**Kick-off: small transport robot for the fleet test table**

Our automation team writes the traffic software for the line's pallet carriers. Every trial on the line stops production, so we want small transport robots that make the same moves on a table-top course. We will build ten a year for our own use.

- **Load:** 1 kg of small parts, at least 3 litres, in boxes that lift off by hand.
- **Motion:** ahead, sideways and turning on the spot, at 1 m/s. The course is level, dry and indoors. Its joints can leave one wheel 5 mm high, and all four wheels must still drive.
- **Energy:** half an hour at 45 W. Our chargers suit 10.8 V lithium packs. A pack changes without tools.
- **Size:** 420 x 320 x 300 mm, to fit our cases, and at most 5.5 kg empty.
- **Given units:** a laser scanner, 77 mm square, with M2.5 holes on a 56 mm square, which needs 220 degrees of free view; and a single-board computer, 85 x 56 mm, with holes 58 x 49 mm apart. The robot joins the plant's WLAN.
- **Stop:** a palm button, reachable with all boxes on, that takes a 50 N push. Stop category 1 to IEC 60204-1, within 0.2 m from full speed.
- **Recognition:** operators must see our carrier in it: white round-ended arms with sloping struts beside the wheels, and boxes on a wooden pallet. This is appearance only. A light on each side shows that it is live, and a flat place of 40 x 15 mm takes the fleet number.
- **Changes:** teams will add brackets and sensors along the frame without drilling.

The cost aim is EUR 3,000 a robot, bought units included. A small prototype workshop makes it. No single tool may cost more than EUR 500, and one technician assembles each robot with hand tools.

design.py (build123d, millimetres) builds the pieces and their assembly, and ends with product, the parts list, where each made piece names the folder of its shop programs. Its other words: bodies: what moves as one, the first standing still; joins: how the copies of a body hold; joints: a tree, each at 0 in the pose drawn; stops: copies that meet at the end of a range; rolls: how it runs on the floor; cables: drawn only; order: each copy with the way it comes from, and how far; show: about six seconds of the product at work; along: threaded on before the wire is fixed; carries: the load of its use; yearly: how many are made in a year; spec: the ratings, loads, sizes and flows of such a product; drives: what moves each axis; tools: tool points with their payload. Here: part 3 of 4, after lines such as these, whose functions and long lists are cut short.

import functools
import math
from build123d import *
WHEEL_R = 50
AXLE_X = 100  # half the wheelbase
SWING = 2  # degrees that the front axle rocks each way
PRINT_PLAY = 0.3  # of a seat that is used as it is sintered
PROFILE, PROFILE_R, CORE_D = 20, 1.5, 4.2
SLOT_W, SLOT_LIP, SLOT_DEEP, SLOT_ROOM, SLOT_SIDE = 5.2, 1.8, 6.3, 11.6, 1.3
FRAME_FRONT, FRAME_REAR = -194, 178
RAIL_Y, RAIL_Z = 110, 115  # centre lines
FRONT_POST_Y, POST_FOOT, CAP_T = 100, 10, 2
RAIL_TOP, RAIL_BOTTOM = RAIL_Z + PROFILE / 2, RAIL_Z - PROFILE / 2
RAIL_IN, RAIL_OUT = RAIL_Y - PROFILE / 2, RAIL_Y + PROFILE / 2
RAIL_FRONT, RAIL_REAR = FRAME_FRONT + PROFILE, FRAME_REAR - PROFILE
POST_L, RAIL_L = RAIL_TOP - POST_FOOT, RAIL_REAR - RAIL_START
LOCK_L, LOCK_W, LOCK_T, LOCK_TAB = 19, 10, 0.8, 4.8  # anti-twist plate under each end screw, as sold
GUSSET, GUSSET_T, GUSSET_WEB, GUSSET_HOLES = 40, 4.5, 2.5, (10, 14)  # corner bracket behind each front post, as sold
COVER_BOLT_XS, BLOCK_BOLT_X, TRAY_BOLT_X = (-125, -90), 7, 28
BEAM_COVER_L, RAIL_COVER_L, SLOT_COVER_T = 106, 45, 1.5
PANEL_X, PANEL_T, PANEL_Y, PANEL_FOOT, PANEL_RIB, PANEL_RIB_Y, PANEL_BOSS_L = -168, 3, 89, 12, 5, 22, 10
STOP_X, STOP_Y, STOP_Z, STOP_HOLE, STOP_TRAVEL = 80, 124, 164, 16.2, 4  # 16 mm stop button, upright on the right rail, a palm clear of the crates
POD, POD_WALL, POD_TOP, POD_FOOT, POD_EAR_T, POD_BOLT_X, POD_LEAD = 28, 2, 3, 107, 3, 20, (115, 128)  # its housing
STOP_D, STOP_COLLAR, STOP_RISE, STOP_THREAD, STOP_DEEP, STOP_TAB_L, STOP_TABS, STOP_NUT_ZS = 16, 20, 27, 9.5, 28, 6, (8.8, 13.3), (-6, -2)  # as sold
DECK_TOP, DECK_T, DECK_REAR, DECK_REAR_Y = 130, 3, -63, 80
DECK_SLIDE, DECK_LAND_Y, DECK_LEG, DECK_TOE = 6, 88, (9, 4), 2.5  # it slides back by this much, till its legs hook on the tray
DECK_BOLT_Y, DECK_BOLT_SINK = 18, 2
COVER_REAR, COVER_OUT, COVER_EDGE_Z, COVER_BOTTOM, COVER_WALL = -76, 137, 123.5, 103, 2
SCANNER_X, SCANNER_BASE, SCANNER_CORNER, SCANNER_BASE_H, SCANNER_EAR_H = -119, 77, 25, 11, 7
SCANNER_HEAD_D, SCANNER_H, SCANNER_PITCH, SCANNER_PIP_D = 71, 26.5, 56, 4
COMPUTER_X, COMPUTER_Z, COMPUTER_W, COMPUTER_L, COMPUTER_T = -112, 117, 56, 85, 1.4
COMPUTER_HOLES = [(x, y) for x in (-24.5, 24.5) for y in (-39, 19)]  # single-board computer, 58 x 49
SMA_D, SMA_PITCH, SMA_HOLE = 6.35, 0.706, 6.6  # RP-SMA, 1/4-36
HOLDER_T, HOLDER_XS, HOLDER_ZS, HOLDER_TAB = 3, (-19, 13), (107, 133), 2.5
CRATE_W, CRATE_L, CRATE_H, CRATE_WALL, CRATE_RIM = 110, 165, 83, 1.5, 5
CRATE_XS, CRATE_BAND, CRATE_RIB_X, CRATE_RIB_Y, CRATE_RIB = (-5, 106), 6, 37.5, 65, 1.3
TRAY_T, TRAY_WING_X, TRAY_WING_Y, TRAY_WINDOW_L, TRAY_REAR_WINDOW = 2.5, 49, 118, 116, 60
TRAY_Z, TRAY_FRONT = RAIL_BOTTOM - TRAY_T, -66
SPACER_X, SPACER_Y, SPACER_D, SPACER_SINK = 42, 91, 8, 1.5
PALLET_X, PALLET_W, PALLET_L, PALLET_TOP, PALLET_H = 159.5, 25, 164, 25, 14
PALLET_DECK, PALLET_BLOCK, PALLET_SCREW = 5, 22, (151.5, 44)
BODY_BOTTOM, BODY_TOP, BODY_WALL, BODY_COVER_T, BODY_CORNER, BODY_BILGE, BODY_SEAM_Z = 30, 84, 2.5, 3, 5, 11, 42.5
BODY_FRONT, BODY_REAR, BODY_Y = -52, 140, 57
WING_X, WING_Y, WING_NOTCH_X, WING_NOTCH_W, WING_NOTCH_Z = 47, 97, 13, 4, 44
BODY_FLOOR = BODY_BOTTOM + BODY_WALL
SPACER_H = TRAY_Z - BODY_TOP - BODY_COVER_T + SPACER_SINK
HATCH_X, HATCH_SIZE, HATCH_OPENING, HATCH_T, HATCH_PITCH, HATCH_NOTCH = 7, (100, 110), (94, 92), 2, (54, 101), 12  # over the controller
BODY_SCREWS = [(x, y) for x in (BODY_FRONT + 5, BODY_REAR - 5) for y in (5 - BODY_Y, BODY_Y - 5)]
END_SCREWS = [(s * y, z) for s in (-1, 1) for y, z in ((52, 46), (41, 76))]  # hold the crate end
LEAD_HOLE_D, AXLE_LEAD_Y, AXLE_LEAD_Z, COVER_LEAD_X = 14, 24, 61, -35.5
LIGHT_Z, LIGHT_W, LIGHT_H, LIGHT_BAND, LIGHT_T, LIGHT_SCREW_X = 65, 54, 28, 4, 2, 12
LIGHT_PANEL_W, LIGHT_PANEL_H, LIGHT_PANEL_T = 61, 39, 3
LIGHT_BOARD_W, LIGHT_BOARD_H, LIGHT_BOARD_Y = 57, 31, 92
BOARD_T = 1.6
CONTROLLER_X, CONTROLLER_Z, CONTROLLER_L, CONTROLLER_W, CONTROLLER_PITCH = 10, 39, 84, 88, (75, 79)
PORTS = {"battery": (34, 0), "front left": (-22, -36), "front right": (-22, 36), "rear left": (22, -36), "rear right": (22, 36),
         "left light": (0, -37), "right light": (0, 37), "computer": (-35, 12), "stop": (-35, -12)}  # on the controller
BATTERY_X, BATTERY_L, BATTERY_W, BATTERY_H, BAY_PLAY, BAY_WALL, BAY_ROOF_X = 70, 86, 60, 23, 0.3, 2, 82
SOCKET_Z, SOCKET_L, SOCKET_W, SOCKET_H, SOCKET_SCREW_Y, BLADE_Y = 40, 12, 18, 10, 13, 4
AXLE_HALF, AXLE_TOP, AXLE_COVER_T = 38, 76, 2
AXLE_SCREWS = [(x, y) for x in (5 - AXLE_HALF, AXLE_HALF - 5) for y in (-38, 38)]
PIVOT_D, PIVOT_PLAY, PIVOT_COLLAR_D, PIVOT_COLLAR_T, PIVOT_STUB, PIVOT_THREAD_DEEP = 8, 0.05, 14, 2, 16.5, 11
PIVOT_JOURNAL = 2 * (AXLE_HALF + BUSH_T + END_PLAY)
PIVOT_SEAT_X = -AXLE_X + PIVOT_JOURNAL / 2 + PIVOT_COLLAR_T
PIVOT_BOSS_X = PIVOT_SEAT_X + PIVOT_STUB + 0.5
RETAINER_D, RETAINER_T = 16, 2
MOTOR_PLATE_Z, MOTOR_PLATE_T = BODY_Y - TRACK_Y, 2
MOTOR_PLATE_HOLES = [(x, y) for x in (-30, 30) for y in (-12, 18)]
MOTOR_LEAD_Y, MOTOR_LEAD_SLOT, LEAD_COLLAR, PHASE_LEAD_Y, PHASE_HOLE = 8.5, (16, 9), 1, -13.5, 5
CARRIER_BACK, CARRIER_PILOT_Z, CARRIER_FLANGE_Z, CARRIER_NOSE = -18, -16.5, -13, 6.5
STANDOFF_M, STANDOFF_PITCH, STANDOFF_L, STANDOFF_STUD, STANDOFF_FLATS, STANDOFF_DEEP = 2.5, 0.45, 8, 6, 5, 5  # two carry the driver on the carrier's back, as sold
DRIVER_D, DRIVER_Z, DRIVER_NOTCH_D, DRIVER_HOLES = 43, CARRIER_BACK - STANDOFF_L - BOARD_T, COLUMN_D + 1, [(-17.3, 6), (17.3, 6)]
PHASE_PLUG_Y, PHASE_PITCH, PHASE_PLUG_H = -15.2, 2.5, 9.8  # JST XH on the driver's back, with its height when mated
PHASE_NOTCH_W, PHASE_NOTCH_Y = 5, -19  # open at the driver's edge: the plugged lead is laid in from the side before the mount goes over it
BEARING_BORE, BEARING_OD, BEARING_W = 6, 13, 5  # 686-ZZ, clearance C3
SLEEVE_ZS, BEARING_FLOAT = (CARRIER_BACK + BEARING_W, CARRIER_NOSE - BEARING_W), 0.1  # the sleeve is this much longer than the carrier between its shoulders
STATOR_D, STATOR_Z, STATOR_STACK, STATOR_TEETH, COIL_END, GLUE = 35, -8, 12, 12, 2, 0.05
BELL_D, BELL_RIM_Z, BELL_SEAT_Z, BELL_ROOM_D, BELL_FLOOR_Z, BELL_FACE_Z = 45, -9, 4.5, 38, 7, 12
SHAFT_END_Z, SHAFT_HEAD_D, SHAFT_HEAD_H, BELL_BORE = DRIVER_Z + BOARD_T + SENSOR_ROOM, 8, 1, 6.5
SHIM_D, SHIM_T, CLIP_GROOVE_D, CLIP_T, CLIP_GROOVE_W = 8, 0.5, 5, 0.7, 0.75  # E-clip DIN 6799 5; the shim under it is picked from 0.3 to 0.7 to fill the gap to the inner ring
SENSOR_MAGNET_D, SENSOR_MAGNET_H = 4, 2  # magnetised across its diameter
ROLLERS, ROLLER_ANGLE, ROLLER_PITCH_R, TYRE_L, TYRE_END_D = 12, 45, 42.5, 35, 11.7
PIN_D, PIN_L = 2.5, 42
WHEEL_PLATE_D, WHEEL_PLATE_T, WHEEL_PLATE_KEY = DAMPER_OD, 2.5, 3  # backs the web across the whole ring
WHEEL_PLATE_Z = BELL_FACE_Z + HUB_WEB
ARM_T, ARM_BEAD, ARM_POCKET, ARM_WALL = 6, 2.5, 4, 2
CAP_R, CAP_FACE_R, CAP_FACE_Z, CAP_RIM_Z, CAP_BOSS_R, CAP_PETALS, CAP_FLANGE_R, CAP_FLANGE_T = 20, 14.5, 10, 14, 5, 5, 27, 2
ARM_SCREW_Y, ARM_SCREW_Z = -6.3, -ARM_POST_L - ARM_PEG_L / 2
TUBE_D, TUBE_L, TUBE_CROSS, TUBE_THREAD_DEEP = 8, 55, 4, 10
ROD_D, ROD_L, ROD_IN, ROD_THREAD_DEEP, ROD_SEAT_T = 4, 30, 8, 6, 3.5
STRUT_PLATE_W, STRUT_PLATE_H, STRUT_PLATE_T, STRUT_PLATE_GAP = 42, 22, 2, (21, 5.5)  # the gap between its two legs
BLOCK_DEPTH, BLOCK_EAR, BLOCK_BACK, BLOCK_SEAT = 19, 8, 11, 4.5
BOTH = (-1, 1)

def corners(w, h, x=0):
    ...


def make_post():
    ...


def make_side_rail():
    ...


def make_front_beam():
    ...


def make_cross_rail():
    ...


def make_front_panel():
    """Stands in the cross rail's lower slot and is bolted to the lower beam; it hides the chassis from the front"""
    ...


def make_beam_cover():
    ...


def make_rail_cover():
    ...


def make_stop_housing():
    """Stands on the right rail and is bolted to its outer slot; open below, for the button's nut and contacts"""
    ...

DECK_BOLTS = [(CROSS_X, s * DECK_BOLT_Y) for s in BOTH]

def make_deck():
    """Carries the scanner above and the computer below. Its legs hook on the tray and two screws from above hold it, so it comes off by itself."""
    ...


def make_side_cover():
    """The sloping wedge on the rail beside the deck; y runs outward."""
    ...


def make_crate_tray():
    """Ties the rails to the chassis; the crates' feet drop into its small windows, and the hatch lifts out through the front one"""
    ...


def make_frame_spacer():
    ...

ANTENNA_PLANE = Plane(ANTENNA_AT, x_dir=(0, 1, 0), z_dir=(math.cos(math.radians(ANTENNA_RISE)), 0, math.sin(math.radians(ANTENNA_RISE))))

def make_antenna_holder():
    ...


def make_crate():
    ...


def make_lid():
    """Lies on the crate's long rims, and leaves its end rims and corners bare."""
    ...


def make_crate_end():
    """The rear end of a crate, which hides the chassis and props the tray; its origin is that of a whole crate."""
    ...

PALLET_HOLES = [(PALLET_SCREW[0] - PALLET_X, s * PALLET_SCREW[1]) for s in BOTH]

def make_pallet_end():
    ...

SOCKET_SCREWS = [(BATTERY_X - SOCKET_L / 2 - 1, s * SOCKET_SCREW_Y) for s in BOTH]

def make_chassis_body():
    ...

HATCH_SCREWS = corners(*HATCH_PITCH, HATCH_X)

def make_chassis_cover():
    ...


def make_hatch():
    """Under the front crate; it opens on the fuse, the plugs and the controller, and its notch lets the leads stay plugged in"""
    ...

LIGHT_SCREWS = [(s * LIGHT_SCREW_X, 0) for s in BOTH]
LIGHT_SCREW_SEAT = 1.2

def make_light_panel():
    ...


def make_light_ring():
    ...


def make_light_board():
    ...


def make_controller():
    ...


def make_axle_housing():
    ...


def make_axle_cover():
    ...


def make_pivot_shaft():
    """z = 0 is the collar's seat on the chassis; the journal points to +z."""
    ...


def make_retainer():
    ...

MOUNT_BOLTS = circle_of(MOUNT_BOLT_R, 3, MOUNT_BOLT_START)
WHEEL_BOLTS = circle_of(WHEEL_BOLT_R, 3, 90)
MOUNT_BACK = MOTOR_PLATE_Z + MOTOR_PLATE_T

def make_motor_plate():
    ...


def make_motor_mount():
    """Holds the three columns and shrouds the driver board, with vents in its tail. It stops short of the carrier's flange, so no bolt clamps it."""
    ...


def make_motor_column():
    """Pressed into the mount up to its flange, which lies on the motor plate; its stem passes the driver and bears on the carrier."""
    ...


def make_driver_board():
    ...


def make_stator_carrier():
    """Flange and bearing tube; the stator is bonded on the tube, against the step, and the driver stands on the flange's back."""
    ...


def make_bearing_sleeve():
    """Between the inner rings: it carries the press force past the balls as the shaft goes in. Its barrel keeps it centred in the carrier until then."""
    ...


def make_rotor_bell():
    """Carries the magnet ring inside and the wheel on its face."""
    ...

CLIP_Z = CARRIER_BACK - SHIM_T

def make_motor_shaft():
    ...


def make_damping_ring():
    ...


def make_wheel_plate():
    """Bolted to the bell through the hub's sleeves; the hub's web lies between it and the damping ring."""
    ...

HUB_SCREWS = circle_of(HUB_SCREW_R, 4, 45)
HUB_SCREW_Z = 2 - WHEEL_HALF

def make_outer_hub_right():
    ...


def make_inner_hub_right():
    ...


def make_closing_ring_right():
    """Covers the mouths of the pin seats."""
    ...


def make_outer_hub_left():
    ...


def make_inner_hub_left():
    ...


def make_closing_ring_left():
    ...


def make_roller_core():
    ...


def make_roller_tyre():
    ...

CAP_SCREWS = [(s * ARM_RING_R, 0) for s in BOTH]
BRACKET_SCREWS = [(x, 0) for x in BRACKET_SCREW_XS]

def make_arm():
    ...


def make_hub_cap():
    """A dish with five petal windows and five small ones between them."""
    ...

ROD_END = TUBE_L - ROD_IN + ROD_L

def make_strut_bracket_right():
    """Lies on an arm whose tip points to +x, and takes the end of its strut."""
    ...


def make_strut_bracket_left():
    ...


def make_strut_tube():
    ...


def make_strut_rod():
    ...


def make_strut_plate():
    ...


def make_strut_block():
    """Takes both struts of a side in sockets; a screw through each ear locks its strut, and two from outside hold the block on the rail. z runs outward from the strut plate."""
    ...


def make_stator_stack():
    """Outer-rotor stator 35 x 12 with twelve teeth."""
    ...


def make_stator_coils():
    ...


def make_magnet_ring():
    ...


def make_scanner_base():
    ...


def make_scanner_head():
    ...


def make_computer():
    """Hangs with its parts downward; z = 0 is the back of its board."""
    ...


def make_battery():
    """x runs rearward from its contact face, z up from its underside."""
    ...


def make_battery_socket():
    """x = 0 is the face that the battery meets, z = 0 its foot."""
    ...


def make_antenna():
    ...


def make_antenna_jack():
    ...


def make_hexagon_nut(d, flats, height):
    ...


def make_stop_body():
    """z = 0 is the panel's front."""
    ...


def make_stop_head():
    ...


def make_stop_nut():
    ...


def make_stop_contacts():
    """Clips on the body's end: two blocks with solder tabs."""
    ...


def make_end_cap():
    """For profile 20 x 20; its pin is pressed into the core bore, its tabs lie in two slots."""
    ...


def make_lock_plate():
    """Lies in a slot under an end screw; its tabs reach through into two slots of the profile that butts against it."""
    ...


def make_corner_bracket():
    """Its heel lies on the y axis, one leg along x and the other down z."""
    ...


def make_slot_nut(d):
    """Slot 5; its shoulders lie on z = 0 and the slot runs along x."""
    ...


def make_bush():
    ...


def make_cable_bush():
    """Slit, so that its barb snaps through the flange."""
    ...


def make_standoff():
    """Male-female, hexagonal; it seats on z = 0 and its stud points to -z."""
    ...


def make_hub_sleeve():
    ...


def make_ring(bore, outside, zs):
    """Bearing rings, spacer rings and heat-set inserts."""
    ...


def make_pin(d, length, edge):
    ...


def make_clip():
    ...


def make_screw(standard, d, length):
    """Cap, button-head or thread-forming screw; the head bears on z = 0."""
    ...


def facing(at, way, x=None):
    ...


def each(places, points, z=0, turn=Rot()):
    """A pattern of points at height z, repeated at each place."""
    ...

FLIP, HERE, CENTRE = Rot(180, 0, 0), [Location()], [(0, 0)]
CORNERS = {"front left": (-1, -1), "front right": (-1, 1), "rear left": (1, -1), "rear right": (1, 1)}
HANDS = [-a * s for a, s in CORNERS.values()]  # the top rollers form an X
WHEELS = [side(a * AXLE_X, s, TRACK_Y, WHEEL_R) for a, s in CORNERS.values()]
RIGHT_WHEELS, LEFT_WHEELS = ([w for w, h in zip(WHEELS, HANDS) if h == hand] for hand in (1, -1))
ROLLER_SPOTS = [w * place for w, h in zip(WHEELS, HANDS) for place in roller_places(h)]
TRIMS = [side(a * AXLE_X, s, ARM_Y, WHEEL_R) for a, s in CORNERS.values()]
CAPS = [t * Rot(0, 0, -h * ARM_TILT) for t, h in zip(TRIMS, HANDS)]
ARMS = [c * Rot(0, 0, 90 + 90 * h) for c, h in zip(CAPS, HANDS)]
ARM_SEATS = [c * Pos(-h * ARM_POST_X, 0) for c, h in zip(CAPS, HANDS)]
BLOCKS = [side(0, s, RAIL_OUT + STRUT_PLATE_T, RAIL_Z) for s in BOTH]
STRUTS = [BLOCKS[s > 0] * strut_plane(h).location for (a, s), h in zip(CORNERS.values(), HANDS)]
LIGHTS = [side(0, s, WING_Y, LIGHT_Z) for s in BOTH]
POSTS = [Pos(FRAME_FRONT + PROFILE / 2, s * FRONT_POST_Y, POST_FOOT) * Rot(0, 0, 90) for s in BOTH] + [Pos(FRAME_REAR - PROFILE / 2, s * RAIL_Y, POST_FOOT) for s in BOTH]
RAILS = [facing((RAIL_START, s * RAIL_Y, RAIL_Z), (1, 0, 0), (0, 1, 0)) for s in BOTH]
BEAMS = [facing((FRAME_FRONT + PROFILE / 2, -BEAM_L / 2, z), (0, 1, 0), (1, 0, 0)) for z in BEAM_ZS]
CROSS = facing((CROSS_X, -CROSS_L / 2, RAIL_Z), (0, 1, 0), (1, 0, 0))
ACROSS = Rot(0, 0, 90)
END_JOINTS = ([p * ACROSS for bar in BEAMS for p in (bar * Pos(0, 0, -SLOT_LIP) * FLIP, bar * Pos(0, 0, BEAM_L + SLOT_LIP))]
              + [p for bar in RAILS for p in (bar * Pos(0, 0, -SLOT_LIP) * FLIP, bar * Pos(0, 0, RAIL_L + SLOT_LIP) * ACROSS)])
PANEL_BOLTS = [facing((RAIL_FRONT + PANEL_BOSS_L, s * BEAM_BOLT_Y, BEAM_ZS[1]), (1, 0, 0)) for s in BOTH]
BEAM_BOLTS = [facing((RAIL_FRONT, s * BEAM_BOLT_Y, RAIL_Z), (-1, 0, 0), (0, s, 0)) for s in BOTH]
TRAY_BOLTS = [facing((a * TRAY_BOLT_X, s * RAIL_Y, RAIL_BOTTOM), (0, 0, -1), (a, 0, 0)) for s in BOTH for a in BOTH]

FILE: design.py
COVER_BOLTS = [facing((x, s * RAIL_OUT, RAIL_Z), (0, -s, 0)) for s in BOTH for x in COVER_BOLT_XS]
GUSSET_BOLTS = [p for s in BOTH for p in (facing((RAIL_FRONT + GUSSET_HOLES[0], s * FRONT_POST_Y, RAIL_BOTTOM), (0, 0, -1), (0, s, 0)),
                                          facing((RAIL_FRONT, s * FRONT_POST_Y, RAIL_BOTTOM - GUSSET_HOLES[1]), (1, 0, 0), (0, 0, -1)))]
DECK_NUTS = [facing((x, y, RAIL_TOP), (0, 0, 1), (0, y, 0)) for x, y in DECK_BOLTS]
HOLDER_BOLTS = [facing((0, -RAIL_IN, RAIL_Z), (0, 1, 0), (1, 0, 0))]
POD_BOLTS = [facing((STOP_X + a * POD_BOLT_X, RAIL_OUT, RAIL_Z), (0, 1, 0), (a, 0, 0)) for a in BOTH]
STRUT_BOLTS = [facing((a * BLOCK_BOLT_X, s * RAIL_OUT, RAIL_Z), (0, s, 0), (a, 0, 0)) for s in BOTH for a in BOTH]
STOP = Pos(STOP_X, STOP_Y, STOP_Z)
AXLE, SCANNER, COMPUTER = Pos(-AXLE_X, 0, WHEEL_R), Pos(SCANNER_X, 0, DECK_TOP), Pos(COMPUTER_X, 0, COMPUTER_Z)
PIVOT = facing((PIVOT_SEAT_X, 0, WHEEL_R), (-1, 0, 0))
RETAINERS = [facing((PIVOT_BOSS_X, 0, WHEEL_R), (1, 0, 0)), PIVOT * Pos(0, 0, PIVOT_COLLAR_T + PIVOT_JOURNAL)]
CONTROLLER, PALLET = Pos(CONTROLLER_X, 0, CONTROLLER_Z), Pos(PALLET_X, 0, PALLET_TOP - PALLET_H)
SPACERS = corners(2 * SPACER_X, 2 * SPACER_Y)
BEARING_ZS = (CARRIER_BACK, SLEEVE_ZS[1])

if __name__ == "__main__":
    post, rail, beam, end_cap, slot_nut, cover = make_post(), make_side_rail(), make_front_beam(), make_end_cap(), make_slot_nut(4), make_side_cover()
    lock_plate, gusset, deck_nut, sleeve = make_lock_plate(), make_corner_bracket(), make_slot_nut(3), make_bearing_sleeve()
    spacer, crate, bush, cable_bush, retainer = make_frame_spacer(), make_crate(), make_bush(), make_cable_bush(), make_retainer()
    light_panel, light_ring, light_board = make_light_panel(), make_light_ring(), make_light_board()
    motor_plate, mount, driver, carrier, bell, shaft = make_motor_plate(), make_motor_mount(), make_driver_board(), make_stator_carrier(), make_rotor_bell(), make_motor_shaft()
    column, standoff, hub_sleeve, wheel_plate = make_motor_column(), make_standoff(), make_hub_sleeve(), make_wheel_plate()
    stack, coils, magnet_ring, clip, damper = make_stator_stack(), make_stator_coils(), make_magnet_ring(), make_clip(), make_damping_ring()
    outer_ring, inner_ring, shim = make_ring(8.6, BEARING_OD, (0, BEARING_W)), make_ring(BEARING_BORE, 8.2, (0, BEARING_W)), make_ring(BEARING_BORE + 0.1, SHIM_D, (0, SHIM_T))
    magnet, pin, core, tyre = make_pin(SENSOR_MAGNET_D, SENSOR_MAGNET_H, 0.15), make_pin(PIN_D, PIN_L, 0.25), make_roller_core(), make_roller_tyre()
    outer_left, inner_left, closing_left = make_outer_hub_left(), make_inner_hub_left(), make_closing_ring_left()
    arm, hub_cap, tube, rod, strut_plate, strut_block = make_arm(), make_hub_cap(), make_strut_tube(), make_strut_rod(), make_strut_plate(), make_strut_block()
    bracket_right, bracket_left = make_strut_bracket_right(), make_strut_bracket_left()
    insert_m4, insert_m3, insert_m25 = make_ring(4, 5, (-8, 0)), make_ring(3, 4, (-6, 0)), make_ring(2.5, 3.5, (-4, 0))
    screw = functools.cache(make_screw)
    assembly = Compound(children=[
        Location() * make_chassis_body(),  # Chassis body-1
        Pos(0, 0, BODY_TOP) * make_chassis_cover(),  # Chassis cover-1
        *[p * screw("TAPPING", 2.9, 9.5) for p in each(HERE, BODY_SCREWS, BODY_TOP + BODY_COVER_T) + each([AXLE], AXLE_SCREWS, AXLE_TOP + AXLE_COVER_T - WHEEL_R)],  # Cover screw
        Pos(HATCH_X, 0, BODY_TOP + BODY_COVER_T) * make_hatch(),  # Hatch-1
        *[p * screw("TAPPING", 2.9, 9.5) for p in each(HERE, HATCH_SCREWS, BODY_TOP + BODY_COVER_T + HATCH_T)],  # Hatch screw
        CONTROLLER * make_controller(),  # Controller-1
        *[p * screw("TAPPING", 2.2, 6.5) for p in each([CONTROLLER], corners(*CONTROLLER_PITCH), BOARD_T)],  # Controller screw
        Pos(BATTERY_X, 0, BODY_FLOOR) * make_battery(),  # Battery-1
        Pos(BATTERY_X, 0, SOCKET_Z) * make_battery_socket(),  # Battery socket-1
        *[p * screw("TAPPING", 2.9, 9.5) for p in each(HERE, SOCKET_SCREWS, SOCKET_Z + 3)],  # Socket screw
        *[p * light_panel for p in LIGHTS],  # Light panel
        *[p * light_ring for p in each(LIGHTS, CENTRE, LIGHT_PANEL_T - LIGHT_T)],  # Light ring
        *[p * light_board for p in each(LIGHTS, CENTRE, LIGHT_BOARD_Y - WING_Y)],  # Light board
        *[p * screw("TAPPING", 2.2, 13) for p in each(LIGHTS, LIGHT_SCREWS, LIGHT_SCREW_SEAT)],  # Light screw
        AXLE * make_axle_housing(),  # Axle housing-1

        Pos(-AXLE_X, 0, AXLE_TOP) * make_axle_cover(),  # Axle cover-1
        *[AXLE * facing((s * AXLE_HALF, 0, 0), (s, 0, 0)) * bush for s in BOTH],  # Pivot bush
        PIVOT * make_pivot_shaft(),  # Pivot shaft-1
        *[p * retainer for p in RETAINERS],  # Retainer
        *[p * screw("ISO7380", 4, 10) for p in each(RETAINERS, CENTRE, RETAINER_T)],  # Pivot screw
        *[p * motor_plate for p in each(WHEELS, CENTRE, MOTOR_PLATE_Z)],  # Motor plate
        *[p * screw("TAPPING", 2.9, 9.5) for p in each(WHEELS, MOTOR_PLATE_HOLES, MOUNT_BACK)],  # Motor plate screw
        *[p * mount for p in WHEELS],  # Motor mount
        *[p * column for p in each(WHEELS, MOUNT_BOLTS)],  # Motor column
        *[p * screw("ISO7380", 3, 30) for p in each(WHEELS, MOUNT_BOLTS, MOTOR_PLATE_Z, FLIP)],  # Motor bolt
        *[p * driver for p in each(WHEELS, CENTRE, DRIVER_Z)],  # Driver board
        *[p * standoff for p in each(WHEELS, DRIVER_HOLES, CARRIER_BACK, FLIP)],  # Driver standoff
        *[p * screw("ISO4762", STANDOFF_M, 5) for p in each(WHEELS, DRIVER_HOLES, DRIVER_Z, FLIP)],  # Driver screw
        *[p * carrier for p in WHEELS],  # Stator carrier
        *[p * cable_bush for p in each(WHEELS, [(0, PHASE_LEAD_Y)])],  # Cable bush
        *[p * stack for p in WHEELS],  # Stator stack
        *[p * coils for p in WHEELS],  # Stator coils
        *[w * Pos(0, 0, z) * outer_ring for w in WHEELS for z in BEARING_ZS],  # Bearing outer ring
        *[w * Pos(0, 0, z) * inner_ring for w in WHEELS for z in BEARING_ZS],  # Bearing inner ring
        *[p * sleeve for p in WHEELS],  # Bearing sleeve
        *[w * Pos(0, 0, z) * shim for w in WHEELS for z in (CLIP_Z, CARRIER_NOSE)],  # Spacer ring
        *[p * bell for p in WHEELS],  # Rotor bell
        *[p * magnet_ring for p in WHEELS],  # Magnet ring
        *[p * shaft for p in WHEELS],  # Motor shaft
        *[p * clip for p in each(WHEELS, CENTRE, CLIP_Z - CLIP_T)],  # Shaft clip
        *[p * magnet for p in each(WHEELS, CENTRE, SHAFT_END_Z)],  # Encoder magnet
        *[p * damper for p in each(WHEELS, CENTRE, BELL_FACE_Z)],  # Damping ring
        *[p * make_outer_hub_right() for p in RIGHT_WHEELS],  # Outer hub right
        *[p * outer_left for p in LEFT_WHEELS],  # Outer hub left
        *[p * make_inner_hub_right() for p in RIGHT_WHEELS],  # Inner hub right
        *[p * inner_left for p in LEFT_WHEELS],  # Inner hub left
        *[p * make_closing_ring_right() for p in RIGHT_WHEELS],  # Closing ring right
        *[p * closing_left for p in LEFT_WHEELS],  # Closing ring left
        *[p * screw("TAPPING", 2.2, 13) for p in each(WHEELS, HUB_SCREWS, HUB_SCREW_Z, FLIP)],  # Hub screw
        *[p * hub_sleeve for p in each(WHEELS, WHEEL_BOLTS, BELL_FACE_Z)],  # Hub sleeve
        *[p * wheel_plate for p in each(WHEELS, CENTRE, WHEEL_PLATE_Z)],  # Wheel plate
        *[p * screw("ISO4762", 3, 12) for p in each(WHEELS, WHEEL_BOLTS, WHEEL_PLATE_Z + WHEEL_PLATE_T)],  # Wheel bolt
        *[p * core for p in ROLLER_SPOTS],  # Roller core
        *[p * tyre for p in ROLLER_SPOTS],  # Roller tyre
        *[p * pin for p in each(ROLLER_SPOTS, CENTRE, -PIN_L / 2)],  # Roller pin
        *[p * post for p in POSTS],  # Post
        *[p * end * end_cap for p in POSTS for end in (Pos(0, 0, POST_L), FLIP)],  # End cap
        *[p * rail for p in RAILS],  # Side rail
        *[p * beam for p in BEAMS],  # Front beam
        CROSS * make_cross_rail(),  # Cross rail-1
        *[p * lock_plate for p in END_JOINTS],  # Anti-twist plate
        *[p * screw("ISO7380", 5, 12) for p in each(END_JOINTS, CENTRE, LOCK_T)],  # Frame screw
        *[p * slot_nut for p in each(BEAM_BOLTS + TRAY_BOLTS, CENTRE, -SLOT_LIP)],  # Slot nut
        *[Pos(RAIL_FRONT, s * FRONT_POST_Y, RAIL_BOTTOM) * gusset for s in BOTH],  # Corner bracket
        *[p * slot_nut for p in each(GUSSET_BOLTS, CENTRE, -SLOT_LIP)],  # Corner nut
        *[p * screw("ISO7380", 4, 10) for p in each(GUSSET_BOLTS, CENTRE, GUSSET_T)],  # Corner screw
        Pos(FRAME_FRONT + PROFILE / 2, 0, RAIL_TOP) * ACROSS * make_beam_cover(),  # Beam cover-1
        Pos(RAIL_REAR - PRINT_PLAY - RAIL_COVER_L / 2, -RAIL_Y, RAIL_TOP) * make_rail_cover(),  # Rail cover-1
        *[p * screw("ISO7380", 4, 25) for p in each(BEAM_BOLTS, CENTRE, PROFILE)],  # Beam bolt
        Location() * make_front_panel(),  # Front panel-1
        *[p * insert_m4 for p in PANEL_BOLTS],  # Panel insert
        *[p * screw("ISO7380", 4, 30) for p in each(PANEL_BOLTS, CENTRE, -PANEL_BOSS_L - PROFILE, FLIP)],  # Panel bolt
        Location() * make_stop_housing(),  # Stop housing-1
        *[p * slot_nut for p in each(POD_BOLTS, CENTRE, -SLOT_LIP)],  # Housing nut
        *[p * screw("ISO7380", 4, 8) for p in each(POD_BOLTS, CENTRE, POD_EAR_T)],  # Housing screw
        STOP * make_stop_body(),  # Stop button body-1
        STOP * make_stop_head(),  # Stop button head-1
        STOP * Pos(0, 0, -POD_TOP - STOP_NUT_ZS[1]) * make_stop_nut(),  # Stop button nut-1
        STOP * make_stop_contacts(),  # Stop button contacts-1
        Pos(0, 0, TRAY_Z) * make_crate_tray(),  # Crate tray-1
        *[p * screw("ISO7380", 4, 8) for p in each(TRAY_BOLTS, CENTRE, TRAY_T)],  # Tray screw
        *[p * spacer for p in each(HERE, SPACERS, TRAY_Z - SPACER_H)],  # Frame spacer
        *[p * insert_m3 for p in each(HERE, SPACERS, BODY_TOP)],  # Chassis insert
        *[p * screw("ISO7380", 3, 25) for p in each(HERE, SPACERS, RAIL_BOTTOM)],  # Spacer bolt
        Location() * make_deck(),  # Deck-1
        *[p * deck_nut for p in each(DECK_NUTS, CENTRE, -SLOT_LIP)],  # Deck nut
        *[p * screw("ISO7380", 3, 8) for p in each(HERE, DECK_BOLTS, DECK_TOP - DECK_BOLT_SINK)],  # Deck screw
        *[Pos((RAIL_FRONT + COVER_REAR) / 2, 0) * Rot(0, 0, 90 - 90 * s) * cover for s in BOTH],  # Side cover
        *[p * insert_m4 for p in COVER_BOLTS],  # Rail insert
        *[p * screw("ISO7380", 4, 30) for p in each(COVER_BOLTS, CENTRE, PROFILE)],  # Rail bolt
        SCANNER * make_scanner_base(),  # Scanner base-1
        SCANNER * make_scanner_head(),  # Scanner head-1
        *[p * insert_m25 for p in each([SCANNER], corners(SCANNER_PITCH, SCANNER_PITCH))],  # Deck insert
        *[p * screw("ISO4762", 2.5, 12) for p in each([SCANNER], corners(SCANNER_PITCH, SCANNER_PITCH), SCANNER_EAR_H)],  # Scanner screw
        COMPUTER * make_computer(),  # Computer-1
        *[p * screw("TAPPING", 2.2, 6.5) for p in each([COMPUTER], COMPUTER_HOLES, -COMPUTER_T, FLIP)],  # Computer screw
        Location() * make_antenna_holder(),  # Antenna holder-1
        *[p * slot_nut for p in each(HOLDER_BOLTS, CENTRE, -SLOT_LIP)],  # Holder nut
        *[p * screw("ISO7380", 4, 8) for p in each(HOLDER_BOLTS, CENTRE, HOLDER_T)],  # Holder screw
        ANTENNA_PLANE.location * make_antenna_jack(),  # Antenna jack-1
        ANTENNA_PLANE.location * make_hexagon_nut(SMA_D, 8, 2),  # Antenna nut-1
        ANTENNA_PLANE.location * make_antenna(),  # Antenna-1
        *[p * strut_plate for p in each(BLOCKS, CENTRE, -STRUT_PLATE_T)],  # Strut plate
        *[p * strut_block for p in BLOCKS],  # Strut block
        *[p * slot_nut for p in each(STRUT_BOLTS, CENTRE, -SLOT_LIP)],  # Block nut
        *[p * screw("ISO4762", 4, 12) for p in each(STRUT_BOLTS, CENTRE, STRUT_PLATE_T + BLOCK_SEAT)],  # Block screw
        *[p * tube for p in STRUTS],  # Strut tube
        *[p * rod for p in each(STRUTS, CENTRE, TUBE_L - ROD_IN)],  # Strut rod
        *[p * Pos(BLOCK_EAR, 0, TUBE_CROSS) * Rot(0, 90, 0) * screw("ISO4762", 3, 10) for p in STRUTS],  # Strut screw
        *[p * screw("ISO4762", 2, 8) for p in each(STRUTS, CENTRE, ROD_END + ROD_SEAT_T)],  # Rod screw
        *[t * bracket_right for t, h in zip(TRIMS, HANDS) if h < 0],  # Strut bracket right
        *[t * bracket_left for t, h in zip(TRIMS, HANDS) if h > 0],  # Strut bracket left
        *[p * arm for p in ARMS],  # Arm
        *[p * hub_cap for p in CAPS],  # Hub cap
        *[p * screw("TAPPING", 2.2, 6.5) for p in each(CAPS, CAP_SCREWS, ARM_POCKET - CAP_FLANGE_T, FLIP)],  # Cap screw
        *[p * screw("TAPPING", 2.2, 9.5) for p in each(ARMS, BRACKET_SCREWS, ARM_POCKET, FLIP)],  # Bracket screw
        *[p * screw("TAPPING", 2.9, 9.5) for p in each(ARM_SEATS, [(0, ARM_SCREW_Y)], ARM_SCREW_Z, Rot(90, 0, 0))],  # Arm screw
        Pos(CRATE_XS[1], 0, PALLET_TOP) * make_crate_end(),  # Crate end-1
        *[facing((BODY_REAR + 3, y, z), (1, 0, 0)) * screw("TAPPING", 2.9, 13) for y, z in END_SCREWS],  # Crate end screw
        PALLET * make_pallet_end(),  # Pallet end-1
        *[p * screw("TAPPING", 2.9, 13) for p in each([PALLET], PALLET_HOLES, PALLET_H - PALLET_DECK, FLIP)],  # Pallet screw
        *[Pos(CRATE_XS[k], 0, RAIL_BOTTOM + tier * CRATE_H) * crate for k, tier in ((0, 0), (1, 0), (1, 1))],  # Crate
        Pos(CRATE_XS[0], 0, RAIL_BOTTOM + CRATE_H) * make_lid(),  # Lid-1
    ])

# ---------------------------------------------------------------- the product

def made(name, material, finish):
    return {name: {"folder": name.lower().replace(" ", "_"), "material": material, "finish": finish}}


def bought(what, *names, **more):
    return {name: {"bought": what, **more} for name in names}


def thread(male, d, pitch, z0, z1):
    return [{"male": male, "d": d, "pitch": pitch, "from": [0, 0, z0], "to": [0, 0, z1]}]


def some(name, count, k=0):
    """The k-th set of count copies of a piece."""
    return [f"{name}-{k * count + n + 1}" for n in range(count)]


def one(name, k):
    return f"{name}-{k + 1}"


def handed(name, k, sign=1):
    """The copy of a mirrored piece that stands at corner k."""
    return f"{name} {'right' if sign * HANDS[k] > 0 else 'left'}-{HANDS[:k + 1].count(HANDS[k])}"


def point(place, x=0, y=0, z=0):
    return list((place * Pos(x, y, z)).position)


def way(place, x=0, y=0, z=1):
    return list((place * Pos(x, y, z)).position - place.position)


def put(copies, come=None, travel=20):
    copies = [copies] if isinstance(copies, str) else copies
    return {"put": copies, "from": list(come), "travel": travel} if come else {"put": copies}


def group(name, *steps):
    return {"group": name, "steps": list(steps)}


UP, DOWN, FORE, AFT, LEFT, RIGHT = (0, 0, 1), (0, 0, -1), (-1, 0, 0), (1, 0, 0), (0, -1, 0), (0, 1, 0)
SIDES = (LEFT, RIGHT)
PROFILE_ALLOY, BLACK, DARK, GREY = "aluminium 6063-T6", "black plastic", "#37373c plastic", "#a4a4aa plastic"
# Rated torque takes 1.2 A (2 W of heat) and is there up to 1,000 rpm; peak torque takes 3 A, up to 720 rpm, which is 19 W
WINDING_OHMS, PEAK_AMPS, PACK_VOLTS = 1.5, 3, 10.8  # between two leads; the driver holds the current down
MOTOR = f"frameless outer-rotor motor {STATOR_D} x {STATOR_STACK}, 12 slots, 14 poles, {PACK_VOLTS} V 19 W, 0.085 N m/A, {WINDING_OHMS} ohm, 0.25 N m peak, 10k thermistor in the winding"
SCANNER_UNIT = "2D laser scanner 77 x 77 with built-in brushless motor, 360 degrees, 10 Hz, 5 V 2.5 W"
STOP_UNIT = "emergency stop button 16 mm, 30 mm head, twist release, 2 NC"
JACK_UNIT = "RP-SMA bulkhead jack with nut and coaxial lead"

pieces = {
    **made("Chassis body", "PA12", DARK), **made("Chassis cover", "PA12", DARK), **made("Hatch", "PA12", DARK), **made("Axle housing", "PA12", DARK), **made("Axle cover", "PA12", DARK),
    **made("Controller", "FR4", "green"), **made("Driver board", "FR4", "green"), **made("Light board", "FR4", "green"),
    **made("Light panel", "PA12", DARK), **made("Light ring", "acrylic", "#8cc8ff plastic"),
    **made("Pivot shaft", "stainless steel 303", "stainless steel"), **made("Retainer", "stainless steel 304", "stainless steel"),
    **made("Motor plate", "aluminium 5052-H32", "aluminium"), **made("Motor mount", "PA12", DARK), **made("Stator carrier", "aluminium 6061-T6", "aluminium"),
    **made("Rotor bell", "aluminium 6061-T6", "aluminium"), **made("Motor shaft", "stainless steel 303", "stainless steel"), **made("Bearing sleeve", "aluminium 6061-T6", "aluminium"),
    **made("Motor column", "aluminium 6061-T6", "aluminium"), **made("Wheel plate", "aluminium 5052-H32", "black anodised"), **made("Damping ring", "rubber NBR", "black rubber"),
    **{k: v for name in ("Outer hub", "Inner hub", "Closing ring") for hand in ("right", "left") for k, v in made(f"{name} {hand}", "PA12", DARK).items()},
    **made("Roller core", "PA6", BLACK), **made("Roller tyre", "rubber NR", "black rubber"),
    **made("Post", PROFILE_ALLOY, "aluminium"), **made("Side rail", PROFILE_ALLOY, "aluminium"), **made("Front beam", PROFILE_ALLOY, "aluminium"), **made("Cross rail", PROFILE_ALLOY, "aluminium"),
    **made("Front panel", "PA12", BLACK), **made("Crate tray", "aluminium 5052-H32", "black anodised"), **made("Frame spacer", "acetal (POM)", "white plastic"),
    **made("Deck", "PA12", BLACK), **made("Side cover", "PA12", BLACK), **made("Antenna holder", "PA12", BLACK),
    **made("Beam cover", "PA12", BLACK), **made("Rail cover", "PA12", BLACK), **made("Stop housing", "PA12", "yellow plastic"),
    **made("Strut plate", "aluminium 5052-H32", "aluminium"), **made("Strut block", "PA12", DARK), **made("Strut tube", "aluminium 6061-T6", "aluminium"),
    **made("Strut rod", "steel C45", "blackened steel"), **made("Strut bracket right", "PA12", BLACK), **made("Strut bracket left", "PA12", BLACK),
    **made("Arm", "PA12", "white plastic"), **made("Hub cap", "PA12", GREY),
    **made("Crate", "PA12", GREY), **made("Lid", "PA12", DARK), **made("Crate end", "PA12", GREY), **made("Pallet end", "beech", "beech"),
    **bought(MOTOR, "Stator stack", material="laminated silicon steel", finish="steel", grams=34),
    **bought(MOTOR, "Stator coils", material="copper", finish="copper", grams=21),
    **bought(MOTOR, "Magnet ring", material="steel ring with neodymium magnets", finish="nickel", grams=35),
    **bought(SCANNER_UNIT, "Scanner base", material="aluminium and plastic", finish=BLACK, grams=120),
    **bought(SCANNER_UNIT, "Scanner head", material="PC", finish=BLACK, grams=70),
    **bought(STOP_UNIT, "Stop button body", material="PA6", finish=BLACK, grams=5, threads=thread(True, STOP_D, 1, -STOP_THREAD, -0.5)),
    **bought(STOP_UNIT, "Stop button head", material="PA6", finish="red plastic", grams=6),
    **bought(STOP_UNIT, "Stop button nut", material="PA6", finish="grey plastic", grams=1.5, threads=thread(False, STOP_D, 1, *STOP_NUT_ZS)),
    **bought(STOP_UNIT, "Stop button contacts", material="PA6", finish="grey plastic", grams=5),
    **bought(JACK_UNIT, "Antenna jack", material="brass", finish="brass", grams=4, threads=thread(True, SMA_D, SMA_PITCH, -HOLDER_TAB, 8.5)),
    **bought(JACK_UNIT, "Antenna nut", material="brass", finish="brass", grams=0.5, threads=thread(False, SMA_D, SMA_PITCH, 0, 2)),
    **bought("WLAN rod antenna 2.4 and 5 GHz, RP-SMA, 180 long", "Antenna", material="ABS", finish=BLACK, grams=16, threads=thread(False, SMA_D, SMA_PITCH, 3, 8.5)),
    **bought("single-board computer 85 x 56 with WLAN and heat sink, 5 V 6 W", "Computer", material="FR4", finish="green", grams=55),
    **bought("lithium-ion battery pack 10.8 V 2.4 Ah, 15 A, with protection board, thermistor and power button", "Battery", material="ABS", finish="dark grey plastic", grams=170),
    **bought("two-blade battery connector 15 A with leads", "Battery socket", material="PA6", finish=BLACK, grams=6),
    **bought("end cap for profile 20 x 20, slot 5", "End cap", material="PA6", finish=BLACK, grams=1),
    **bought("T-slot nut for profile, slot 5, M4, drop-in with ball, steel", "Slot nut", "Corner nut", "Block nut", "Holder nut", "Housing nut",
             material="mild steel", finish="zinc steel", grams=2.4, threads=thread(False, 4, 0.7, 0.8, -3.7)),
    **bought("T-slot nut for profile, slot 5, M3, drop-in with ball, steel", "Deck nut", material="mild steel", finish="zinc steel", grams=2.5, threads=thread(False, 3, 0.5, 0.8, -3.7)),
    **bought("anti-twist plate of a standard fastening set for profile, slot 5, M5, steel", "Anti-twist plate", material="mild steel", finish="zinc steel", grams=1.3),
    **bought("corner bracket 40 x 40 x 20 for profile, slot 5, die-cast aluminium, black", "Corner bracket", material="aluminium A380", finish="black paint", grams=26),
    **bought("flanged plain bush 8 x 10 x 10, flange 15, plastic", "Pivot bush", material="filled pa6 with solid lubricant", finish="dark grey plastic", grams=0.55),
    **bought("snap-in cable bush for a 5 mm hole in a 5 mm wall, nylon", "Cable bush", material="PA6", finish="white plastic", grams=0.1),
    **bought("male-female hexagon standoff M2.5 x 8 + 6, 5 across flats, brass", "Driver standoff", material="brass", finish="brass", grams=1.5,
             threads=thread(True, STANDOFF_M, STANDOFF_PITCH, 0, -STANDOFF_STUD) + thread(False, STANDOFF_M, STANDOFF_PITCH, STANDOFF_L, STANDOFF_L - STANDOFF_DEEP)),
    **bought("aluminium round spacer M3 x 5, plain, outside 6", "Hub sleeve", material="aluminium", finish="plain aluminium", grams=0.27),
    **bought("bearing spacer ring 6 x 8 x 0.5, steel", "Spacer ring", material="steel", finish="steel", grams=0.1),
    **bought("BEARING 686", "Bearing outer ring", "Bearing inner ring"), **bought("DIN6799 5", "Shaft clip"), **bought("MAGNET 4x2", "Encoder magnet"), **bought("ISO2338 2.5x42", "Roller pin"),
    **bought("INSERT M4x8", "Rail insert", "Panel insert"), **bought("INSERT M3x6", "Chassis insert"), **bought("INSERT M2.5x4", "Deck insert"),
    **bought("TAPPING 2.9x9.5", "Cover screw", "Hatch screw", "Socket screw", "Motor plate screw", "Arm screw"), **bought("TAPPING 2.9x13", "Crate end screw", "Pallet screw"),
    **bought("TAPPING 2.2x6.5", "Controller screw", "Computer screw", "Cap screw"), **bought("TAPPING 2.2x9.5", "Bracket screw"), **bought("TAPPING 2.2x13", "Light screw", "Hub screw"),
    **bought("ISO7380 M5x12", "Frame screw"), **bought("ISO7380 M4x30", "Rail bolt", "Panel bolt"), **bought("ISO7380 M4x25", "Beam bolt"), **bought("ISO7380 M4x10", "Pivot screw", "Corner screw"),
    **bought("ISO7380 M4x8", "Tray screw", "Holder screw", "Housing screw"), **bought("ISO7380 M3x8", "Deck screw"), **bought("ISO7380 M3x30", "Motor bolt"), **bought("ISO7380 M3x25", "Spacer bolt"),
    **bought("ISO4762 M4x12", "Block screw"), **bought("ISO4762 M3x12", "Wheel bolt"), **bought("ISO4762 M3x10", "Strut screw", finish="zinc steel"),
    **bought("ISO4762 M2.5x12", "Scanner screw", finish="zinc steel"), **bought("ISO4762 M2.5x5", "Driver screw"), **bought("ISO4762 M2x8", "Rod screw", finish="zinc steel"),
}
pieces["Strut rod"]["threads"] = thread(True, ROD_D, 0.7, 0, ROD_IN + 1)
pieces["Strut tube"]["threads"] = thread(False, ROD_D, 0.7, TUBE_L - TUBE_THREAD_DEEP, TUBE_L)

bodies = {"chassis": ["Chassis body-1"], "scanner head": ["Scanner head-1"], "stop button": ["Stop button head-1"],
          "front axle": ["Axle housing-1", "Axle cover-1", *some("Cover screw", 4, 1), *some("Pivot bush", 2)]}
joints = [{"name": "axle swing", "type": "hinge", "on": "chassis", "moves": "front axle", "at": point(AXLE), "axis": [1, 0, 0], "range": [-SWING, SWING], "holds_by": "load",
           "lifted": True},  # an uneven floor rocks it, with all four wheels down; on a level one it must be lifted to swing
          {"name": "scanner", "type": "hinge", "on": "chassis", "moves": "scanner head", "at": point(SCANNER, z=SCANNER_BASE_H), "axis": [0, 0, 1]},
          {"name": "stop", "type": "slide", "on": "chassis", "moves": "stop button", "at": point(STOP), "axis": [0, 0, -1], "range": [0, STOP_TRAVEL], "holds_by": ["Stop button head-1", "Stop button body-1"]}]  # it also twists to let go
drives = [{"joint": "scanner", "by": ["Scanner base-1", "Scanner head-1"], "rated": 0.005, "peak": 0.01, "speed": 3600}]
# The inserts are melted in and hold by their knurls, and the pivot bushes are sold oversize: both stand as pressed, at their nominal size
# Wheel bolts and motor bolts are tightened to 0.6 N m, about 1000 N, which passes through metal only
# Wheel bolts, motor bolts, standoffs, pivot screws and the struts' threads go in with threadlocker, which is not listed
joins = [["Battery-1", "Chassis body-1", "snap"], ["Lid-1", "Crate-1", "rests"], ["Crate-1", "Crate tray-1", "rests"], ["Crate-2", "Crate tray-1", "rests"], ["Crate-3", "Crate-2", "rests"],
         ["Beam cover-1", "Front beam-1", "glue"], ["Rail cover-1", "Side rail-1", "glue"],
         *([c, "Chassis body-1", "press"] for c in some("Chassis insert", 4)), *([c, "Deck-1", "press"] for c in some("Deck insert", 4)), *([c, "Front panel-1", "press"] for c in some("Panel insert", 2)),
         *([c, "Axle housing-1", "press"] for c in some("Pivot bush", 2)), *([c, one("Post", k), "press"] for k in range(4) for c in some("End cap", 2, k))]
order = []

for k in range(2):
    joins += [[one("Light ring", k), one("Light panel", k), "glue"], *([c, one("Side cover", k), "press"] for c in some("Rail insert", 2, k)), [one("Strut plate", k), one("Strut block", k), "glue"]]

for k, (corner, wheel) in enumerate(zip(CORNERS, WHEELS)):
    out, inward, carrier_body = way(wheel), way(wheel, z=-1), "front axle" if k < 2 else "chassis"
    outer_rings, inner_rings, shims, hubs = some("Bearing outer ring", 2, k), some("Bearing inner ring", 2, k), some("Spacer ring", 2, k), [handed(n, k) for n in ("Outer hub", "Inner hub", "Closing ring")]
    plate_k, mount_k, driver_k, carrier_k, bush_k, stack_k, coils_k = fixed = [one(n, k) for n in ("Motor plate", "Motor mount", "Driver board", "Stator carrier", "Cable bush", "Stator stack", "Stator coils")]
    bell_k, ring_k, shaft_k, sleeve_k, clip_k, magnet_k, damper_k = turning = [one(n, k) for n in ("Rotor bell", "Magnet ring", "Motor shaft", "Bearing sleeve", "Shaft clip", "Encoder magnet", "Damping ring")]
    columns, standoffs, hub_sleeves = some("Motor column", 3, k), some("Driver standoff", 2, k), some("Hub sleeve", 3, k)
    bodies[carrier_body] += [*fixed, *outer_rings, *columns, *standoffs, *some("Motor plate screw", 4, k), *some("Motor bolt", 3, k), *some("Driver screw", 2, k)]
    bodies[f"{corner} wheel"] = [*hubs, *turning, *inner_rings, *shims, *hub_sleeves, one("Wheel plate", k), *some("Hub screw", 4, k), *some("Wheel bolt", 3, k), *some("Roller pin", ROLLERS, k)]
    joints.append({"name": corner, "type": "hinge", "on": carrier_body, "moves": f"{corner} wheel", "at": point(wheel), "axis": [0, -1, 0]})
    drives.append({"joint": corner, "by": [stack_k, ring_k], "rated": 0.1, "peak": 0.25, "speed": 6000})
    joins += [[stack_k, carrier_k, "glue"], [ring_k, bell_k, "glue"], [magnet_k, shaft_k, "glue"], [shaft_k, bell_k, "glue"], [clip_k, shaft_k, "snap"], [bush_k, carrier_k, "snap"],
              *([c, shaft_k, "press"] for c in inner_rings), *([c, mount_k, "press"] for c in columns), *([c, hubs[0], "press"] for c in hub_sleeves)]
    rollers = range(k * ROLLERS, (k + 1) * ROLLERS)
    for n in rollers:
        name = f"{corner} roller {n % ROLLERS + 1}"
        bodies[name] = [one("Roller core", n), one("Roller tyre", n)]
        joints.append({"name": name, "type": "hinge", "on": f"{corner} wheel", "moves": name, "at": point(ROLLER_SPOTS[n]), "axis": way(ROLLER_SPOTS[n])})
        joins.append([one("Roller tyre", n), one("Roller core", n), "overmould"])
        order.append(group(f"roller {n + 1}", put(one("Roller core", n)), put(one("Roller tyre", n), way(ROLLER_SPOTS[n]), 40)))  # the tyre is moulded round its core, not slid on
    order += [
        group(f"{corner} wheel", put(hubs[0]), put(hub_sleeves, out), put(damper_k, inward, 30), put(hubs[1], inward),
              *(step for n in rollers for step in (put(f"@roller {n + 1}", way(ROLLER_SPOTS[n], y=1, z=0), 25), put(one("Roller pin", n), way(ROLLER_SPOTS[n], z=-1), 50))),
              put(hubs[2], inward), put(some("Hub screw", 4, k), inward)),
        group(f"{corner} rotor", put(bell_k), put(shaft_k, out, 45), put(ring_k, inward), put(magnet_k, inward), put(shims[1], inward, 35)),
        group(f"{corner} motor", put(carrier_k), put(bush_k, inward), put([outer_rings[0], inner_rings[0]], inward), put(sleeve_k, out, 25), put([outer_rings[1], inner_rings[1]], out), put([stack_k, coils_k], out),
              put(f"@{corner} rotor", out, 35), put(shims[0], inward), put(clip_k, way(wheel, x=-1, z=0), 35)),  # the rotor is pressed in with the rear inner ring on the anvil
        group(f"{corner} mount", put(mount_k), put(columns, inward, 30)),
        group(f"{corner} drive", put(f"@{corner} motor"), put(standoffs, inward), put(driver_k, inward), put(some("Driver screw", 2, k), inward),  # the winding is plugged in as the driver goes on, in the open
              put(f"@{corner} mount", inward, 30), put(plate_k, inward), put(some("Motor bolt", 3, k), inward, 40)),
        group(f"{corner} strut", put(handed("Strut bracket", k, -1)), put(one("Strut rod", k), way(STRUTS[k], z=-1)), put(one("Rod screw", k), way(STRUTS[k])), put(one("Strut tube", k), way(STRUTS[k], z=-1))),
        group(f"{corner} arm", put(one("Arm", k)), put(one("Hub cap", k), inward), put(some("Cap screw", 2, k), inward), put(f"@{corner} strut", out), put(some("Bracket screw", 2, k), inward)),
    ]


def end_joint(n, come):
    return put(one("Anti-twist plate", n), come), put(one("Frame screw", n), come)


order += [group(f"front beam {k + 1}", put(one("Front beam", k)), *end_joint(2 * k, LEFT), *end_joint(2 * k + 1, RIGHT)) for k in range(2)]
order += [group("cross rail", put("Cross rail-1"), *(put(copy, SIDES[j], 110) for j in range(2) for copy in (one("Slot nut", j), one("Deck nut", j), one("Corner nut", 2 * j)))),
          group("stop", put("Stop housing-1"), put(["Stop button body-1", "Stop button head-1"], UP), put("Stop button nut-1", DOWN, 60), put("Stop button contacts-1", DOWN, 60))]
ON_RAILS = ([put("Holder nut-1", FORE, 170), put("Antenna holder-1", RIGHT), put("Holder screw-1", RIGHT), put("Rail cover-1", UP)],
            [put("Housing nut-1", AFT, 120), put("Housing nut-2", AFT, 80), put("@stop", RIGHT), put(some("Housing screw", 2), RIGHT)])
for k in range(2):  # each rail gets all that is bolted to it while it lies alone, with room for the driver on both sides
    order += [group(f"side cover {k + 1}", put(one("Side cover", k)), put(some("Rail insert", 2, k), SIDES[1 - k], 12)),
              group(f"rail {k + 1}", put(one("Side rail", k)), put(one("Slot nut", 2 + 2 * k), FORE, 150), put(one("Slot nut", 3 + 2 * k), AFT, 150),
                    put(one("Block nut", 2 * k), FORE, 170), put(one("Block nut", 2 * k + 1), AFT, 170), *ON_RAILS[k], *end_joint(4 + 2 * k, FORE), *end_joint(5 + 2 * k, AFT),
                    put(f"@side cover {k + 1}", UP, 30), put(some("Rail bolt", 2, k), SIDES[1 - k], 32)),
              group(f"trim {k + 1}", put(one("Strut block", k)), put(one("Strut plate", k), SIDES[1 - k]),
                    *(step for n in (k, k + 2) for step in (put(f"@{list(CORNERS)[n]} arm", way(STRUTS[n]), 13), put(one("Strut screw", n), way(STRUTS[n], x=1, z=0))))),
              group(f"light {k + 1}", put(one("Light panel", k)), put(one("Light ring", k), SIDES[k]))]
order += [
    group("front", put("Post-1"), put("@front beam 1", UP, 25), put("@front beam 2", DOWN, 25), put("Post-2", UP, 120), put(["Corner nut-2", "Corner nut-4"], UP, 50), put("Beam cover-1", UP)),
    group("panel", put("Front panel-1"), put(some("Panel insert", 2), AFT)),
    group("deck", put("Deck-1"), put(some("Deck insert", 4), UP), put(["Scanner base-1", "Scanner head-1"], UP), put(some("Scanner screw", 4), UP), put("Computer-1", DOWN), put(some("Computer screw", 4), DOWN)),
    group("frame", put("@cross rail"), put("@rail 1", LEFT, 40), put("@rail 2", RIGHT, 40), put("@front", FORE, 40), put(some("Beam bolt", 2), FORE, 30), put(some("Post", 2, 1), DOWN, 25),
          put(some("Corner bracket", 2), DOWN), put(["Corner screw-1", "Corner screw-3"], DOWN), put(["Corner screw-2", "Corner screw-4"], AFT), put("@panel", DOWN, 110), put(some("Panel bolt", 2), FORE, 32),
          put([one("End cap", 2 * k) for k in range(4)], UP), put([one("End cap", 2 * k + 1) for k in range(4)], DOWN), put("Crate tray-1", DOWN), put(some("Tray screw", 4), DOWN)),
    group("axle", put("Axle housing-1"), put("Pivot bush-1", FORE), put("Pivot bush-2", AFT)),
    group("crate end", put("Crate end-1"), put("Pallet end-1", DOWN), put(some("Pallet screw", 2), DOWN)),
    put("Chassis body-1"), put(some("Chassis insert", 4), UP), put("Pivot shaft-1", FORE), put("Retainer-1", AFT, 10), put("Pivot screw-1", AFT),
    put("Controller-1", UP, 60), put(some("Controller screw", 4), UP, 60), put("Battery socket-1", UP, 60), put(some("Socket screw", 2), UP, 60),

    *(step for k in range(2) for step in (put(one("Light board", k), SIDES[k]), put(f"@light {k + 1}", SIDES[k]), put(some("Light screw", 2, k), SIDES[k]))),
    put("@axle", FORE, 90), put("Retainer-2", FORE), put("Pivot screw-2", FORE),
    *(step for k, corner in enumerate(CORNERS) for step in (put(f"@{corner} drive", SIDES[k % 2]), put(some("Motor plate screw", 4, k), SIDES[k % 2], 60))),
    put("Axle cover-1", UP), put("Chassis cover-1", UP), put(some("Cover screw", 8), UP), put("@crate end", AFT, 30), put(some("Crate end screw", 4), AFT, 30),
    *(step for k, corner in enumerate(CORNERS) for step in (put(f"@{corner} wheel", SIDES[k % 2], 50), put(one("Wheel plate", k), SIDES[k % 2]), put(some("Wheel bolt", 3, k), SIDES[k % 2]))),
    put(some("Frame spacer", 4), UP), put("@frame", UP, 110), put(some("Spacer bolt", 4), UP, 40),
    {"put": ["@deck"], "path": [[-DECK_SLIDE, 0, 0], [0, 0, 45]]}, put(some("Deck screw", 2), UP), put("Hatch-1", UP, 40), put(some("Hatch screw", 4), UP, 40),
    *(step for k in range(2) for step in (put(f"@trim {k + 1}", SIDES[k], 40), put(some("Block screw", 2, k), SIDES[k], 30))),
    *(put(one("Arm screw", k), way(ARM_SEATS[k], y=-1, z=0)) for k in range(4)),
    {"put": ["Antenna jack-1"], "path": [way(ANTENNA_PLANE.location, z=-11.5), [0, 30, 0]]}, {"put": ["Antenna nut-1"], "path": [way(ANTENNA_PLANE.location, z=10), [0, 30, 0]]},
    put("Antenna-1", way(ANTENNA_PLANE.location), 40), put("Battery-1", AFT, 110), put(some("Crate", 2), UP, 40), put("Lid-1", UP), put("Crate-3", UP),
]


CORES = ((-1, "red plastic"), (1, "black plastic"))


def port(name, x=0, z=7):
    """Where a plug on the controller hands over to its lead."""
    return ["chassis", point(CONTROLLER, PORTS[name][0] + x, PORTS[name][1], BOARD_T + z), UP]


def cable(d, finish, *through):
    return {"d": d, "finish": finish, "through": list(through)}


def motor_leads(k, corner):
    """Power and CAN from the controller to a driver; three phases and the thermistor's two wires from the driver to its coils."""
    (a, s), wheel, z = CORNERS[corner], WHEELS[k], WHEEL_R + MOTOR_LEAD_Y
    on, out = "front axle" if a < 0 else "chassis", way(wheel)
    route = [["chassis", [BODY_FRONT + 6, s * AXLE_LEAD_Y, AXLE_LEAD_Z], FORE], [on, [AXLE_HALF - AXLE_X - 8, s * AXLE_LEAD_Y, AXLE_LEAD_Z], FORE]] if a < 0 else [[on, [50, s * 37, 64], AFT], [on, [AXLE_X - 16, s * 37, 62], AFT]]
    wires = ((-2, 1, 0, "red plastic"), (-1, 0.6, 0.9, "white plastic"), (0, 1, 0, "yellow plastic"), (1, 0.6, 0.9, "white plastic"), (2, 1, 0, "blue plastic"))  # pin, diameter, rise in the bundle
    return [cable(3.5, "black rubber", port(corner), *route, [on, [a * AXLE_X, s * (BODY_Y - 3), z], out], [on, point(wheel, 0, MOTOR_LEAD_Y, DRIVER_Z - 7), out]),
            *(cable(d, finish, *([on, point(wheel, PHASE_PITCH * n, PHASE_PLUG_Y, DRIVER_Z - at), way(wheel, z=-1)] for at in (7, PHASE_PLUG_H)),
                    *([on, point(wheel, 0.6 * n, PHASE_NOTCH_Y - 2 + up, at), out] for at in (DRIVER_Z - PHASE_PLUG_H, DRIVER_Z + BOARD_T)),
                    *([on, point(wheel, 0.55 * n, PHASE_LEAD_Y + up, at), out] for at in (CARRIER_BACK, STATOR_Z - COIL_END))) for n, d, up, finish in wires)]
